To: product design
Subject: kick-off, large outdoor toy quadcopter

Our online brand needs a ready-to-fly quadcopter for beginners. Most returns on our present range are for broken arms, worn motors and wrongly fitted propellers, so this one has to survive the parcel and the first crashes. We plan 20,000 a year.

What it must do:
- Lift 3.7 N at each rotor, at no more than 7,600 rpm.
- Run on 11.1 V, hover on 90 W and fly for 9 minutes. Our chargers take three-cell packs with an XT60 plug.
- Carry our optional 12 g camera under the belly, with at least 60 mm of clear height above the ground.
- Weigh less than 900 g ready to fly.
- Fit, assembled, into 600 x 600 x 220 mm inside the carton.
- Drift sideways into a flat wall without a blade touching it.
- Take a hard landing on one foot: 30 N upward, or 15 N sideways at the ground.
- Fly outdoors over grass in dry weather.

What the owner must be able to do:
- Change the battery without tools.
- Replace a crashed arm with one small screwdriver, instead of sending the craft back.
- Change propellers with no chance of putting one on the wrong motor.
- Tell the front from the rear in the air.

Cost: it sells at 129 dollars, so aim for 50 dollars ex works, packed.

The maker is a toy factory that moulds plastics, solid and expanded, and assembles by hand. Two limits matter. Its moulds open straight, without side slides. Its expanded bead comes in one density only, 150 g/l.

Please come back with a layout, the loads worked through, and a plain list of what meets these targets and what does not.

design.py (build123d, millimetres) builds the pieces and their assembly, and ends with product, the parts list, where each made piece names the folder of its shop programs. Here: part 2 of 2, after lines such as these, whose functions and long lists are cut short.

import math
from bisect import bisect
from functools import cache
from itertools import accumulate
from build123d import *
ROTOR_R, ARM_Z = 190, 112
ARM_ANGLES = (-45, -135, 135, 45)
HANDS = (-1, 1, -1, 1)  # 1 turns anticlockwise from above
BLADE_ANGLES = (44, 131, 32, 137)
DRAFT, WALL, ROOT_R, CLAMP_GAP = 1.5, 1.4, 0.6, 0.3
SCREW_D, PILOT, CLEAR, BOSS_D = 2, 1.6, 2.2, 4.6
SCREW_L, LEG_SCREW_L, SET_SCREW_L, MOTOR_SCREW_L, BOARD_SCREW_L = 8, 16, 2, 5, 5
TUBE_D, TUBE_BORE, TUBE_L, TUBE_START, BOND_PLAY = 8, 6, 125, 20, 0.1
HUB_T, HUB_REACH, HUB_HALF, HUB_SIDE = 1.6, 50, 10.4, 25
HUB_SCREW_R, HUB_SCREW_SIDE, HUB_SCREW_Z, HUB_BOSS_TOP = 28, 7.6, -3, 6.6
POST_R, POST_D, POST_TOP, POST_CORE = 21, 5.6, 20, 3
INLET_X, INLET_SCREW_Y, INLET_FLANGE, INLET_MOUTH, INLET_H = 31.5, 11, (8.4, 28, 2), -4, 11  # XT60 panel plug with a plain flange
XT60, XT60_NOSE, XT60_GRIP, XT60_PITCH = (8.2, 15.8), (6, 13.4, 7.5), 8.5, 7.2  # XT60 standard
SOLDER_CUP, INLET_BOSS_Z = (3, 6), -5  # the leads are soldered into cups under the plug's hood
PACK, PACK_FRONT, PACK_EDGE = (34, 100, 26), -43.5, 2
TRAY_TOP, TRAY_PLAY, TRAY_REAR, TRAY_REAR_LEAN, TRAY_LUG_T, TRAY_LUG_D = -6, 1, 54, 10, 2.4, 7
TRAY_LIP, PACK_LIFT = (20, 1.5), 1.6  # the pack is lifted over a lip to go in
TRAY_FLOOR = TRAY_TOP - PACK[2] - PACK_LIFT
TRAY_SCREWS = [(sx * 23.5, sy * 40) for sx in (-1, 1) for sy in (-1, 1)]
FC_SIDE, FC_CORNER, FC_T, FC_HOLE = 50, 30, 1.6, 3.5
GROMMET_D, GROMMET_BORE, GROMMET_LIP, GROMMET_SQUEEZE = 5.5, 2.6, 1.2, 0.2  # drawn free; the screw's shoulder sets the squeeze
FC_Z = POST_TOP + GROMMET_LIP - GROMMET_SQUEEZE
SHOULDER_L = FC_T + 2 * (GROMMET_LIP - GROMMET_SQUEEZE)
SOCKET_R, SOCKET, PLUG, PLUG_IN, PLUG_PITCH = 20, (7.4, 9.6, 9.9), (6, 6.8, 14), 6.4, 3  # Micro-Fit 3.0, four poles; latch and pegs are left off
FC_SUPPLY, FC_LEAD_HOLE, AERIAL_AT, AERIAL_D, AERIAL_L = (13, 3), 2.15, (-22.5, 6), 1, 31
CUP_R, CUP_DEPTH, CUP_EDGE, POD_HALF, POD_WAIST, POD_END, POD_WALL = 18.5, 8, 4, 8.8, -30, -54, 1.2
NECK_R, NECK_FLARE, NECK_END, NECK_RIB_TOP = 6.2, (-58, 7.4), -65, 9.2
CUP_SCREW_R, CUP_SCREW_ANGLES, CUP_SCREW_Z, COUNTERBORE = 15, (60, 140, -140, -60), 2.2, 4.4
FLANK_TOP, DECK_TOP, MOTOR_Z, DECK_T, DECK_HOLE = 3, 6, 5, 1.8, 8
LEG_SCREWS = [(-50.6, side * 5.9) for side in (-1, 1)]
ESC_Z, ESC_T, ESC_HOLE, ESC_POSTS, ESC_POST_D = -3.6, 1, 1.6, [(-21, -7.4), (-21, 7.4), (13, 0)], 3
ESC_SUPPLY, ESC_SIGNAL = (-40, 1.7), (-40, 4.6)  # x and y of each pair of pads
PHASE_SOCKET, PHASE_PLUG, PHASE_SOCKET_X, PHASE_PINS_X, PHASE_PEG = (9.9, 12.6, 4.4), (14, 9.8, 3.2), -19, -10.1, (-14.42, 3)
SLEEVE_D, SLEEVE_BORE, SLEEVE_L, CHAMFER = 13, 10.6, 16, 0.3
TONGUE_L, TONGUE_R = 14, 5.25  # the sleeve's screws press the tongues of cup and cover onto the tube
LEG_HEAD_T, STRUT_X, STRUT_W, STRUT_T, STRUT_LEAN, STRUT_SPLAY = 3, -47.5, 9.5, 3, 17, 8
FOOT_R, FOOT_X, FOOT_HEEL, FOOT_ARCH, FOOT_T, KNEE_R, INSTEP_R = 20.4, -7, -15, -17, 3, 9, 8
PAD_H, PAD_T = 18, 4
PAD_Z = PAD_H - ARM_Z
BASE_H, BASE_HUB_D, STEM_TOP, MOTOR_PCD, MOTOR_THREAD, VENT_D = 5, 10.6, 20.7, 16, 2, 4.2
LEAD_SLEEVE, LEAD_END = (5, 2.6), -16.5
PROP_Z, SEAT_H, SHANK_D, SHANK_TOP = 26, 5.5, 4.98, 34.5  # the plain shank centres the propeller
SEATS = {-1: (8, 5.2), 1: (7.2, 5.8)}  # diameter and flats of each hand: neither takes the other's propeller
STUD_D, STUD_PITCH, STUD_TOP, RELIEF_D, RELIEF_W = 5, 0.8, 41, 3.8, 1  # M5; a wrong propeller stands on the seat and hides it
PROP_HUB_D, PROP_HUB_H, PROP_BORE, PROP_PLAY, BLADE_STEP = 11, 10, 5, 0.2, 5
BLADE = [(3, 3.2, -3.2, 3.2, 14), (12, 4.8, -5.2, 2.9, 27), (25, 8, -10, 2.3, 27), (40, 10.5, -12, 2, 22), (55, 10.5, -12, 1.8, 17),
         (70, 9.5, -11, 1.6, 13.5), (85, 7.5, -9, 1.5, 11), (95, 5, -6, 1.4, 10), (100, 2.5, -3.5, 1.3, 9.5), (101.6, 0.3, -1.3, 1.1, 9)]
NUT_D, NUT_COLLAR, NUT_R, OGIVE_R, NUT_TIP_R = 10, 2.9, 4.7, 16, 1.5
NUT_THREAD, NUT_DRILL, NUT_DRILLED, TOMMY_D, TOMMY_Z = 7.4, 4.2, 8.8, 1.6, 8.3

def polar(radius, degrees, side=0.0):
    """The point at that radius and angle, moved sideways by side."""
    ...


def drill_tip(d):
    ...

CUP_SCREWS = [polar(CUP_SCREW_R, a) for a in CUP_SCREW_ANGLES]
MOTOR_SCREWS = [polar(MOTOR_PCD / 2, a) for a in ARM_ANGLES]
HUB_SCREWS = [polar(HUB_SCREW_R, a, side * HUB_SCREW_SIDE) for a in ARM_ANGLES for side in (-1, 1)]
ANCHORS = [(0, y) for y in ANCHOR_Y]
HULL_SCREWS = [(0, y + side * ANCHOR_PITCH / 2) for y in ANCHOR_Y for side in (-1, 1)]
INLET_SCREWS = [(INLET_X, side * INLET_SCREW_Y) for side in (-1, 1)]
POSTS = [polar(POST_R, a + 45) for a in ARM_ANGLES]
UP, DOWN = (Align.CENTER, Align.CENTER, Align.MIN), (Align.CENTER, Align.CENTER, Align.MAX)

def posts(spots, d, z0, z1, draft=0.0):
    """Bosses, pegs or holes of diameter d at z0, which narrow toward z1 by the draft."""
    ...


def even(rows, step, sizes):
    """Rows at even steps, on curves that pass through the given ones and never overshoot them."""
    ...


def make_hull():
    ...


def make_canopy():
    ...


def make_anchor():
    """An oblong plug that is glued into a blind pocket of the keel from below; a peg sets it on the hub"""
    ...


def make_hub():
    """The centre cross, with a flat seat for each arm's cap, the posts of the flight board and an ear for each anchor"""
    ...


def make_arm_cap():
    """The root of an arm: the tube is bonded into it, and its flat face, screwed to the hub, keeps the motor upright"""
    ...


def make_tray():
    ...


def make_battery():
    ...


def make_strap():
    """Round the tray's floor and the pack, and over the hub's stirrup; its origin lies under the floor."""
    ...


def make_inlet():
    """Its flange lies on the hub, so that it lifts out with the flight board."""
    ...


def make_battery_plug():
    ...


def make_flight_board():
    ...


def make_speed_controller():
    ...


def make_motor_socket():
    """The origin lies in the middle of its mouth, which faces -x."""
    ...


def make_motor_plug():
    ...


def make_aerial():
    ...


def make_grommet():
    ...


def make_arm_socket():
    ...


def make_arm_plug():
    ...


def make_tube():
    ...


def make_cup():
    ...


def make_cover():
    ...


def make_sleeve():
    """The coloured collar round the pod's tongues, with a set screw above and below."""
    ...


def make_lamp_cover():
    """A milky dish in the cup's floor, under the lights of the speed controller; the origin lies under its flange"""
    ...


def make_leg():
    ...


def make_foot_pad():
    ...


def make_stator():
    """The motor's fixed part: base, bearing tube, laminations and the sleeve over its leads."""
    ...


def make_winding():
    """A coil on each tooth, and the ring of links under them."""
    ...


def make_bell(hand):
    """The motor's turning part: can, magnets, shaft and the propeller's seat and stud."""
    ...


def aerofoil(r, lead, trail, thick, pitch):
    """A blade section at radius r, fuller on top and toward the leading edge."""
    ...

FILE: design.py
def propeller_socket(hand):
    """The hollow with two flats that sits on the bell's seat"""
    seat, flats = SEATS[hand]
    with BuildPart() as socket:
        with BuildSketch(Plane.XY.offset(-PROP_HUB_H / 2)):
            Circle((seat + PROP_PLAY) / 2)
            Rectangle(PROP_HUB_D, flats + PROP_PLAY, mode=Mode.INTERSECT)
        extrude(amount=SEAT_H + PROP_PLAY)
    return socket.part


def make_propeller(hand, drilled=True):
    """Two blades about the origin; hand 1 lifts as it turns anticlockwise from above."""
    blade = Solid.make_loft([aerofoil(*row) for row in even(BLADE, BLADE_STEP, 2)])
    with BuildPart() as propeller:
        for way in (1, -1):
            add(posts([(0, 0)], PROP_HUB_D, 0, way * PROP_HUB_H / 2, 1))
        add([blade, blade.rotate(Axis.Z, 180)])
        add(propeller_socket(hand), mode=Mode.SUBTRACT)
        if drilled:
            Hole(PROP_BORE / 2)
        if hand < 0:
            mirror(about=Plane.XZ, mode=Mode.REPLACE)
    return propeller.part


def nut_nose():
    """Radius and height where the nut's ogive meets its round tip, and the height of that tip."""
    rise = math.sqrt((OGIVE_R - NUT_TIP_R) ** 2 - (OGIVE_R - NUT_R) ** 2)
    k = OGIVE_R / (OGIVE_R - NUT_TIP_R)
    return (OGIVE_R - NUT_R) * (k - 1), NUT_COLLAR + rise * k, NUT_COLLAR + rise + NUT_TIP_R


def make_nut():
    r, z, tip = nut_nose()
    with BuildPart() as nut:
        with BuildSketch(Plane.XZ):
            with BuildLine():
                Polyline((0, tip), (0, NUT_DRILLED + drill_tip(NUT_DRILL)), (NUT_DRILL / 2, NUT_DRILLED), (NUT_DRILL / 2, NUT_THREAD), (STUD_D / 2, NUT_THREAD),
                         (STUD_D / 2, 0), (NUT_D / 2, 0), (NUT_D / 2, NUT_COLLAR - 0.6), (NUT_R, NUT_COLLAR))
                RadiusArc((NUT_R, NUT_COLLAR), (r, z), -OGIVE_R)
                RadiusArc((r, z), (0, tip), -NUT_TIP_R)
            make_face()
        revolve(axis=Axis.Z)
        with Locations((0, 0, TOMMY_Z)):
            Cylinder(TOMMY_D / 2, NUT_D, rotation=(90, 0, 0), mode=Mode.SUBTRACT)  # for the tommy bar
    return nut.part


def make_set_screw():
    with BuildPart() as screw:
        Cylinder(SCREW_D / 2, SET_SCREW_L, align=DOWN)
        chamfer(screw.edges().sort_by(Axis.Z)[0], 0.24)
        with BuildSketch():
            RegularPolygon(0.45, 6, major_radius=False)
        extrude(amount=-0.8, mode=Mode.SUBTRACT)
    return screw.part


def make_screw(length, tip=0.2, point=1.6, head=1.9, high=1.66, shoulder=0):
    """A pan head screw of 2 mm with a cross recess; as it stands, a pointed self-tapping one."""
    r, end = SCREW_D / 2, shoulder + length
    shank = [(r, -shoulder), (GROMMET_BORE / 2, -shoulder), (GROMMET_BORE / 2, 0)] if shoulder else [(r, 0)]
    with BuildPart() as screw:
        with BuildSketch(Plane.XZ):
            Polygon((0, -end), (tip, -end), (r, point - end), *shank, (head, 0), (head, 0.9), (1.3, high), (0, high), align=None)
        revolve(axis=Axis.Z)
        with Locations((0, 0, high)):
            Box(2, 0.5, 0.9, align=DOWN, mode=Mode.SUBTRACT)
            Box(0.5, 2, 0.9, align=DOWN, mode=Mode.SUBTRACT)
    return screw.part


# ---------------------------------------------------------------- wiring

HUB = Pos(0, 0, ARM_Z)
ARMS = [HUB * Rot(0, 0, a) for a in ARM_ANGLES]
PODS = [arm * Pos(ROTOR_R, 0, 0) for arm in ARMS]
MOTORS = [pod * Pos(0, 0, MOTOR_Z) for pod in PODS]
ROTORS = [motor * Rot(0, 0, blade - arm) for motor, blade, arm in zip(MOTORS, BLADE_ANGLES, ARM_ANGLES)]
SUPPLY_WIRE, SIGNAL_WIRE, PHASE_WIRE, PACK_WIRE = 1.8, 1.1, 1.3, 2.8  # over the insulation
PHASE_Z, SERVICE_LOOP_X = ESC_Z + ESC_T + PHASE_SOCKET[2] / 2, -35  # the loop lets the cover and motor lie beside the open cup
OUT, IN, RISE, FALL, AFT, FORE = (1, 0, 0), (-1, 0, 0), (0, 0, 1), (0, 0, -1), (0, 1, 0), (0, -1, 0)


def wire(name, d, colour, place, points):
    turn = Location((0, 0, 0), place.orientation)
    return {"name": name, "d": d, "finish": f"{colour} rubber", "through": [["frame", (place * Pos(p)).position, (turn * Pos(way)).position] for p, way in points]}


def harness(arm, name, d, colour, pad, side, layer):
    """From a pad of the speed controller through the tube, up the hub's window and round the flight board's corner into the plug."""
    y, bend, level = side * 1.05, 7, layer * 0.9
    corner, top = SOCKET_R + 2 * bend, FC_Z + FC_T + SOCKET[2] - PLUG_IN + PLUG[2]
    u, v = SOCKET_R - layer * PLUG_PITCH / 2, side * PLUG_PITCH / 2
    return wire(name, d, colour, arm, [
        ((ROTOR_R + pad[0], side * pad[1], ESC_Z + ESC_T + d / 2), IN), ((TUBE_START + TUBE_L - 2, y, level - 0.2), IN), ((TUBE_START + TUBE_L / 2, y, level), IN),
        ((TUBE_START, y, level), IN), ((TUBE_START - bend + level, y, bend), RISE), ((TUBE_START, y, 2 * bend - level), OUT),
        ((corner - bend, y, 2 * bend - level), OUT), ((corner + level, y, 3 * bend), RISE), ((corner + level, v, top + 2), RISE),
        (((corner + level + u) / 2, v, top + 2 + bend + layer * 1.2), IN), ((u, v, top + 2), FALL), ((u, v, top - 3), FALL)])


def arm_wires(k):
    lead_z, plug_x = MOTOR_Z + BASE_H / 2, PHASE_SOCKET_X + PLUG_IN - PHASE_PLUG[0] + 3
    bend = (lead_z - PHASE_Z) / 2
    wires = [harness(ARMS[k], f"{name} {k + 1}", *rest) for name, *rest in (
        ("supply plus", SUPPLY_WIRE, "red", ESC_SUPPLY, 1, -1), ("supply minus", SUPPLY_WIRE, "black", ESC_SUPPLY, -1, -1),
        ("throttle", SIGNAL_WIRE, "white", ESC_SIGNAL, -1, 1), ("light return", SIGNAL_WIRE, "yellow", ESC_SIGNAL, 1, 1))]
    for side, colour in ((-1, "red"), (0, "black"), (1, "white")):
        close, wide = side * (PHASE_WIRE + 0.05), side * PLUG_PITCH
        wires.append(wire(f"motor {k + 1} phase {side + 2}", PHASE_WIRE, colour, PODS[k], [
            ((LEAD_END, close, lead_z), IN), ((SERVICE_LOOP_X, close, lead_z), IN), ((SERVICE_LOOP_X - bend, (close + wide) / 2, lead_z - bend), FALL),
            ((SERVICE_LOOP_X, wide, PHASE_Z), OUT), ((plug_x, wide, PHASE_Z), OUT)]))
    return wires


def centre_wires():
    board, bend, rear, wires = FC_Z + FC_T, (INLET_X - FC_SUPPLY[0]) / 2, PACK_FRONT + PACK[1], []
    plug = HUB_T + INLET_MOUTH - XT60_GRIP
    for side, colour in ((-1, "red"), (1, "black")):
        y, r = side * XT60_PITCH / 2, 11 - side * 2
        wires.append(wire(f"inlet {colour}", PACK_WIRE, colour, HUB, [
            ((INLET_X, y, HUB_T + INLET_H - SOLDER_CUP[1]), RISE), ((INLET_X, y, board + 3), RISE), ((INLET_X - bend, y, board + 3 + bend), IN),
            ((FC_SUPPLY[0], side * FC_SUPPLY[1], board + 3), FALL), ((FC_SUPPLY[0], side * FC_SUPPLY[1], board), FALL)]))
        wires.append(wire(f"battery {colour}", PACK_WIRE, colour, HUB, [
            ((INLET_X, y, plug), FALL), ((INLET_X, y + r, plug - r), AFT), ((INLET_X, rear + 3, plug - r), AFT),
            ((INLET_X - 12, rear + 15, plug - r), IN), ((INLET_X - 24, rear + 3, plug - r), FORE), ((INLET_X - 24, rear, plug - r), FORE)]))
    return wires


def spots(place, points, z, from_below=False):
    return [place * Location((x, y, z), (180 * from_below, 0, 0)) for x, y in points]


def in_pods(points, z, from_below=False):
    return [spot for pod in PODS for spot in spots(pod, points, z, from_below)]


if __name__ == "__main__":
    anchor, tube, cap, cup, cover, leg, pad = make_anchor(), make_tube(), make_arm_cap(), make_cup(), make_cover(), make_leg(), make_foot_pad()
    stator, winding, bells, nut = make_stator(), make_winding(), {hand: make_bell(hand) for hand in SEATS}, make_nut()
    sleeve, lamp, controller, motor_socket, motor_plug = make_sleeve(), make_lamp_cover(), make_speed_controller(), make_motor_socket(), make_motor_plug()
    grommet, socket, plug = make_grommet(), make_arm_socket(), make_arm_plug()
    screw, leg_screw, motor_screw = make_screw(SCREW_L), make_screw(LEG_SCREW_L), make_screw(MOTOR_SCREW_L, 0.75, 0.25, 2, 1.6)
    set_screw, board_screw = make_set_screw(), make_screw(BOARD_SCREW_L, 0.75, 0.3, GROMMET_D / 2, shoulder=SHOULDER_L)
    on_seat, on_hub, on_board = Pos(0, 0, PROP_Z + PROP_HUB_H / 2), Pos(0, 0, PROP_Z + PROP_HUB_H), Pos(SOCKET_R, 0, FC_Z + FC_T)
    on_neck, on_tongue, at_mouth = Location((NECK_END, 0, 0), (0, -90, 0)), Pos(NECK_END - SLEEVE_L / 2, 0, TONGUE_R + SET_SCREW_L), Pos(PHASE_SOCKET_X, 0, PHASE_Z)

    assembly = Compound(children=[
        HUB * make_hub(),  # Hub-1
        Location() * make_hull(),  # Hull-1
        Location() * make_canopy(),  # Canopy-1
        *[place * anchor for place in spots(HUB, ANCHORS, HUB_T)],  # Hull anchor
        HUB * make_tray(),  # Battery tray-1
        HUB * Pos(0, PACK_FRONT, TRAY_FLOOR) * make_battery(),  # Battery-1
        HUB * Pos(0, 0, TRAY_FLOOR - WALL) * make_strap(),  # Battery strap-1
        HUB * Pos(INLET_X, 0, HUB_T) * make_inlet(),  # Power inlet-1
        HUB * Pos(INLET_X, 0, HUB_T + INLET_MOUTH) * make_battery_plug(),  # Battery plug-1
        HUB * Pos(0, 0, FC_Z) * make_flight_board(),  # Flight board-1
        HUB * Pos(*AERIAL_AT, FC_Z + FC_T) * make_aerial(),  # Aerial-1
        *[place * grommet for place in spots(HUB, POSTS, POST_TOP - GROMMET_SQUEEZE)],  # Board grommet
        *[arm * on_board * socket for arm in ARMS],  # Arm socket
        *[arm * on_board * Pos(0, 0, SOCKET[2] - PLUG_IN) * plug for arm in ARMS],  # Arm plug
        *[arm * Pos(TUBE_START, 0, 0) * tube for arm in ARMS],  # Arm tube
        *[arm * cap for arm in ARMS],  # Arm cap
        *[pod * cup for pod in PODS],  # Motor cup
        *[pod * cover for pod in PODS],  # Controller cover
        *[pod * Pos(0, 0, ESC_Z) * controller for pod in PODS],  # Speed controller
        *[pod * at_mouth * motor_socket for pod in PODS],  # Motor socket
        *[pod * at_mouth * motor_plug for pod in PODS],  # Motor plug
        *[pod * on_neck * sleeve for pod in PODS[:2]],  # Red sleeve
        *[pod * on_neck * sleeve for pod in PODS[2:]],  # Blue sleeve
        *[pod * Pos(0, 0, POD_WALL - CUP_DEPTH) * lamp for pod in PODS],  # Lamp cover
        *[pod * leg for pod in PODS],  # Leg
        *[pod * pad for pod in PODS],  # Foot pad
        *[motor * stator for motor in MOTORS],  # Motor stator
        *[motor * winding for motor in MOTORS],  # Motor winding
        *[rotor * bells[HANDS[0]] for rotor in ROTORS[0::2]],  # Motor bell CW
        *[rotor * bells[HANDS[1]] for rotor in ROTORS[1::2]],  # Motor bell CCW
        ROTORS[0] * on_seat * make_propeller(HANDS[0]),  # Red propeller CW-1
        ROTORS[1] * on_seat * make_propeller(HANDS[1]),  # Red propeller CCW-1
        ROTORS[2] * on_seat * make_propeller(HANDS[2]),  # Black propeller CW-1
        ROTORS[3] * on_seat * make_propeller(HANDS[3]),  # Black propeller CCW-1
        *[rotor * on_hub * nut for rotor in ROTORS[0::2]],  # Black nut
        *[rotor * on_hub * nut for rotor in ROTORS[1::2]],  # Bright nut
        *[place * motor_screw for place in in_pods(MOTOR_SCREWS, MOTOR_Z - DECK_T, True)],  # Motor screw, thread lock
        *[place * screw for place in in_pods(CUP_SCREWS, CUP_SCREW_Z)],  # Cup screw
        *[place * leg_screw for place in in_pods(LEG_SCREWS, -CUP_DEPTH - LEG_HEAD_T, True)],  # Leg screw
        *[pod * Rot(turn, 0, 0) * on_tongue * set_screw for pod in PODS for turn in (0, 180)],  # Sleeve screw, nylon patch
        *[place * screw for place in spots(HUB, HUB_SCREWS, HUB_SCREW_Z, True)],  # Hub screw
        *[place * screw for place in spots(HUB, INLET_SCREWS, HUB_T + INLET_FLANGE[2])],  # Inlet screw
        *[place * board_screw for place in spots(HUB, POSTS, POST_TOP + SHOULDER_L)],  # Board screw
        *[place * screw for place in spots(HUB, TRAY_SCREWS, TRAY_TOP - TRAY_LUG_T, True)],  # Tray screw
        *[place * screw for place in spots(HUB, HULL_SCREWS, 0, True)],  # Hull screw
    ])

    def copies(name, count, k=0):
        """The names of the k-th set of that many copies."""
        return [f"{name}-{k * count + n + 1}" for n in range(count)]

    def put(names, way=None, travel=30):
        return {"put": [names] if isinstance(names, str) else names, **({"from": way, "travel": travel} if way else {})}

    rotors = ["front left rotor", "front right rotor", "rear right rotor", "rear left rotor"]
    motor_bells = ["Motor bell CW-1", "Motor bell CCW-1", "Motor bell CW-2", "Motor bell CCW-2"]
    propellers = ["Red propeller CW-1", "Red propeller CCW-1", "Black propeller CW-1", "Black propeller CCW-1"]
    nuts = ["Black nut-1", "Bright nut-1", "Black nut-2", "Bright nut-2"]
    sleeves = copies("Red sleeve", 2) + copies("Blue sleeve", 2)

    def arm_joins(k):
        n = k + 1
        return [
            [f"Arm tube-{n}", f"Motor cup-{n}", "glue"], [f"Arm tube-{n}", f"Arm cap-{n}", "glue"],  # toughened epoxy on roughened faces
            [f"Lamp cover-{n}", f"Motor cup-{n}", "glue"], [f"Foot pad-{n}", f"Leg-{n}", "glue"],
            [f"Arm plug-{n}", f"Arm socket-{n}", "press"], [f"Motor plug-{n}", f"Motor socket-{n}", "press"],  # spring contacts and a latch
            [f"Arm socket-{n}", "Flight board-1", "solder"], [f"Motor socket-{n}", f"Speed controller-{n}", "solder"]]  # pins clipped to 1.2 under the boards

    def arm_steps(k):
        """The harness comes with its plug on: its bare ends are pushed through the tube and soldered to the controller in the open cup.
        The cap is bonded last, in a jig that holds the motor's shaft square to the cap's face within 0.3 degrees. The finished arm, with its propeller and nut, is the spare part."""
        n, inboard, set_screws = k + 1, (*polar(-1, ARM_ANGLES[k]), 0), copies("Sleeve screw, nylon patch", 2, k)
        return [
            {"group": f"drive {n}", "steps": [
                put(f"Controller cover-{n}"), put([f"Motor stator-{n}", f"Motor winding-{n}", motor_bells[k]], RISE, 15), put(copies("Motor screw, thread lock", 4, k), FALL, 12)]},
            {"group": f"controller {n}", "steps": [put(f"Speed controller-{n}"), put(f"Motor socket-{n}", RISE, 8)]},
            {"group": f"leg {n}", "steps": [put(f"Leg-{n}"), put(f"Foot pad-{n}", FALL, 10)]},
            {"group": f"arm {n}", "steps": [
                put(f"Motor cup-{n}"), put(f"Lamp cover-{n}", RISE, 10), put(f"Arm tube-{n}", RISE, 10), put(f"@controller {n}", RISE, 10),
                put(f"Motor plug-{n}", inboard, 8), put(f"@drive {n}", RISE, 15), put(copies("Cup screw", 4, k), RISE, 15),
                put(f"@leg {n}", FALL, 10), put(copies("Leg screw", 2, k), FALL, 16),
                put(sleeves[k], inboard, TUBE_L), put(set_screws[0], RISE, 5), put(set_screws[1], FALL, 5), put(f"Arm cap-{n}", FALL, 10)]}]

    def made(folder, material, finish, **more):
        return {"folder": folder, "material": material, "finish": finish, **more}

    def thread(male, hand, z0, z1):
        """The clockwise rotors have left-hand threads; the flats, not the nuts, drive the propellers."""
        return [{"male": male, "d": STUD_D, "pitch": STUD_PITCH, "left": hand < 0, "from": [0, 0, z0], "to": [0, 0, z1]}]

    def forming(name, length, start=0, grams=0.2):
        return {"bought": name, "material": "steel", "finish": "zinc steel", "grams": grams,
                "threads": [{"male": True, "d": SCREW_D, "pitch": -0.9, "from": [0, 0, -start], "to": [0, 0, -start - length]}]}

    black, red, alloy, anodised = "#1a1a1c plastic", "#e2301c plastic", "aluminium 6061-T6", "#161618 anodised"
    tapping = {"bought": f"TAPPING {SCREW_D}x{SCREW_L}", "finish": "blackened steel"}
    outrunner = "brushless outrunner motor 1810, 1000 rpm/V, 11.1 V 8 A, sensorless, ball bearings, balanced bell, handed M5 stud"
    toes = [(pod * Pos(FOOT_X + FOOT_R - PAD_T, 0, PAD_Z)).position for pod in PODS]
    stud = (SHANK_TOP + RELIEF_W, STUD_TOP)
    motor_holes = [{"male": False, "d": MOTOR_THREAD, "pitch": 0.4, "from": [x, y, 0], "to": [x, y, BASE_H]} for x, y in MOTOR_SCREWS]

    product = {
        "name": "Brushless toy quadcopter with foam guard hull",
        "yearly": 20000,
        "pieces": {
            "Hull": made("hull", "foam", "#242424 plastic"),
            "Canopy": made("canopy", "HIPS", "#c8141c plastic"),  # the safety warning is pad-printed on it in white
            "Hull anchor": made("hull_anchor", "ABS", black),
            "Hub": made("hub", "PA6-GF30", black),
            "Arm cap": made("arm_cap", "PA6-GF30", black),
            "Battery tray": made("battery_tray", "ABS", black),
            "Arm tube": {"bought": "pultruded carbon tube 8 x 6 x 125", "material": "carbon fibre", "finish": black, "grams": 4.2},
            "Motor cup": made("motor_cup", "ABS", black),
            "Controller cover": made("controller_cover", "PA6-GF30", black),
            "Red sleeve": made("sleeve", alloy, "#d4202c anodised"),
            "Blue sleeve": made("sleeve", alloy, "#38b4dc anodised"),
            "Lamp cover": made("lamp_cover", "PC", "white plastic"),
            "Leg": made("leg", "PA6", black),
            "Foot pad": made("foot_pad", "foam", black),
            "Black nut": made("nut_cw", alloy, anodised, threads=thread(False, -1, 0, NUT_THREAD)),
            "Bright nut": made("nut_ccw", alloy, "aluminium", threads=thread(False, 1, 0, NUT_THREAD)),
            "Red propeller CW": made("propeller_cw", "PA6", red),
            "Red propeller CCW": made("propeller_ccw", "PA6", red),
            "Black propeller CW": made("propeller_cw", "PA6", "#303032 plastic"),
            "Black propeller CCW": made("propeller_ccw", "PA6", "#303032 plastic"),
            "Flight board": made("flight_board", "FR4", "green"),
            "Speed controller": made("speed_controller", "FR4", "black"),
            "Motor stator": {"bought": outrunner, "material": "aluminium", "finish": anodised, "grams": 10, "threads": motor_holes},
            "Motor winding": {"bought": outrunner, "material": "copper", "finish": "copper", "grams": 4},
            "Motor bell CW": {"bought": outrunner, "material": "steel", "finish": anodised, "grams": 10, "threads": thread(True, -1, *stud)},
            "Motor bell CCW": {"bought": outrunner, "material": "steel", "finish": anodised, "grams": 10, "threads": thread(True, 1, *stud)},
            "Battery": {"bought": "lithium polymer battery 3S 11.1 V 2.7 Ah 25C, 100 x 34 x 26", "finish": "#3a3c42 plastic", "grams": 190},
            "Battery strap": {"bought": "hook-and-loop strap 10 x 160", "material": "fabric", "finish": "black fabric", "grams": 1.5},
            "Power inlet": {"bought": "XT60 male panel plug with a two-hole flange and a hood, 30 A", "material": "PA6", "finish": "yellow plastic", "grams": 4.5},
            "Battery plug": {"bought": "XT60 female plug, 30 A", "material": "PA6", "finish": "yellow plastic", "grams": 3.5},
            "Arm socket": {"bought": "Micro-Fit 3.0 header 43045-0412, 8.5 A", "material": "PA6", "finish": black, "grams": 0.9},
            "Arm plug": {"bought": "Micro-Fit 3.0 plug 43025-0400, 8.5 A", "material": "PA6", "finish": "white plastic", "grams": 0.9},
            "Motor socket": {"bought": "Micro-Fit 3.0 header 43650-0300, 8.5 A", "material": "PA6", "finish": black, "grams": 0.8},
            "Motor plug": {"bought": "Micro-Fit 3.0 plug 43645-0300, 8.5 A", "material": "PA6", "finish": "white plastic", "grams": 0.7},
            "Aerial": {"bought": "quarter-wave wire aerial 2.4 GHz, 1 x 31", "material": "copper", "finish": "grey plastic", "grams": 0.1},
            "Board grommet": {"bought": "damping grommet 2.6 x 4 for a 3.5 mm hole", "material": "silicone", "finish": "blue rubber", "grams": 0.08},
            "Motor screw, thread lock": {"bought": f"ISO7045 M{MOTOR_THREAD}x{MOTOR_SCREW_L}"},
            "Leg screw": {**tapping, "bought": f"TAPPING {SCREW_D}x{LEG_SCREW_L}"},
            "Sleeve screw, nylon patch": {"bought": f"ISO4026 M{SCREW_D}x{SET_SCREW_L}", "finish": "zinc steel"},
            "Board screw": forming("thread-forming shoulder screw 2 x 5, shoulder 2.6 x 3.6", BOARD_SCREW_L, SHOULDER_L, 0.45),
            "Cup screw": {"bought": tapping["bought"]},
            **{f"{name} screw": tapping for name in ("Hub", "Inlet", "Tray", "Hull")},
        },
        "bodies": {"frame": ["Hub-1"], **{rotors[k]: [motor_bells[k], propellers[k], nuts[k]] for k in range(4)}},
        "joins": [["Canopy-1", "Hull-1", "glue"], *([name, "Hull-1", "glue"] for name in copies("Hull anchor", 2)), ["Aerial-1", "Flight board-1", "solder"],
                  ["Battery plug-1", "Power inlet-1", "press"],  # spring contacts, pulled out by hand
                  ["Battery strap-1", "Battery-1", "tie"],  # drawn tight and closed by its hooks
                  *(join for k in range(4) for join in arm_joins(k))],
        "joints": [{"name": name, "type": "hinge", "on": "frame", "moves": name, "at": motor.position, "axis": [0, 0, hand]}
                   for name, motor, hand in zip(rotors, MOTORS, HANDS)],
        "drives": [{"joint": name, "by": [f"Motor stator-{k + 1}", motor_bells[k]], "rated": 0.045, "peak": 0.07, "speed": 7600 * 6, "brake": False}
                   for k, name in enumerate(rotors)],
        "tools": [{"on": "Battery tray-1", "at": [0, 0, ARM_Z + TRAY_FLOOR - WALL], "payload_kg": 0.012}],  # the optional camera and its clip are left off
        "balances": True,
        # Rails
        #   11.1 V (12.6 V full), 10 A in the hover and 20 A at full throttle: battery, XT60 pair, 1.5 mm2 leads, planes of the flight board.
        #     The XT60 plug is the isolator; there is no switch or stop button. The pack has no protection board: the firmware reads
        #     its voltage and lands before it runs flat, and stops the motors on loss of signal. It is charged outside, over its balance plug.
        #     The motors start only when both sticks are held down and inward for a second.
        #   11.1 V, 5 A to each arm (7 A peak): a fast 8 A fuse on the flight board, arm socket and plug, 0.75 mm2 pair in the tube, speed controller.
        #   11.1 V, 0.2 A at most to the socket of the optional camera, which has its own regulator: a resettable 350 mA fuse on the flight board.
        #   3.3 V, 40 mA from the flight board's regulator: processor, six-axis sensor and radio, all on that board.
        #   3.3 V, 10 mA from each speed controller's regulator: its processor and current amplifier, and the reference of its three gate drivers.
        # Motors: each is plugged to the six transistors of its own speed controller by three 0.5 mm2 leads; the throttle wire brings its command.
        #   They have no brake or encoder: the controller reads the idle phase, and its firmware sets the direction.
        #   A blocked rotor would draw 18 A: the controller reads its shunt and cuts out at 8 A until the next start, and the arm's fuse opens if a transistor fails.
        # Lights: two LEDs under each speed controller take 10 mA through their resistor; the light return runs to a fused switch on the flight board.
        # Firmware, transmitter and charger are left out
        "cables": [*centre_wires(), *(cable for k in range(4) for cable in arm_wires(k))],
        "order": [
            *(step for k in range(4) for step in arm_steps(k)),
            {"group": "flight board", "steps": [put("Flight board-1"), put([*copies("Arm socket", 4), "Aerial-1"], RISE, 10), put(copies("Board grommet", 4), RISE, 8)]},
            {"group": "hull", "steps": [put("Hull-1"), put(copies("Hull anchor", 2), FALL), put("Canopy-1", RISE, 45)]},
            put("Hub-1"), *(step for k in range(4) for step in (put(f"@arm {k + 1}", FALL, 15), put(copies("Hub screw", 2, k), FALL, 12))),
            put("@flight board", RISE, 10), put(copies("Board screw", 4), RISE, 12),
            put("Power inlet-1", RISE, 20), put(copies("Inlet screw", 2), RISE, 12), put(copies("Arm plug", 4), RISE, 12),
            put("Battery tray-1", FALL, 10), put(copies("Tray screw", 4), FALL, 12),
            put("@hull", RISE, 70), put(copies("Hull screw", 4), FALL, 12), put(propellers, RISE), put(nuts, RISE, 15),
            {"put": ["Battery-1"], "path": [[0, 0, PACK_LIFT], [0, 120, 0]]}, {"put": ["Battery strap-1"], "in_place": "wound"}, put("Battery plug-1", FALL, 15)],
        "show": [{"light": True, "seconds": 0.5},
                 {"move": dict.fromkeys(rotors, 360), "seconds": 1.5},
                 {"move": dict.fromkeys(rotors, 2520), "seconds": 2, "steady": True},
                 {"move": dict(zip(rotors, (5400, 4320, 5400, 4320))), "seconds": 2, "steady": True}],
        "tolerances": {name.rpartition("-")[0]: {"features": [{"at": [0, 0, 3], "size": "H8"}]} for name in propellers},
        "spec": {"size": [532, 532, 196], "grams": 679, "volts": 11.1, "watts": 90, "run_hours": 0.15, "rpm": 7600, "use": "toy, outdoor",
                 "loads": [{"on": "Motor stator-1", "newtons": 3.7, "way": RISE},  # full thrust
                           {"on": "Leg-1", "newtons": 30, "way": RISE, "at": toes[0]},  # a hard landing
                           {"on": "Leg-2", "newtons": 15, "way": (*polar(0, ARM_ANGLES[1], 1), 0), "at": toes[1]},  # its sideways drift
                           {"joint": rotors[0], "newton_metres": 0.07}]},
    }
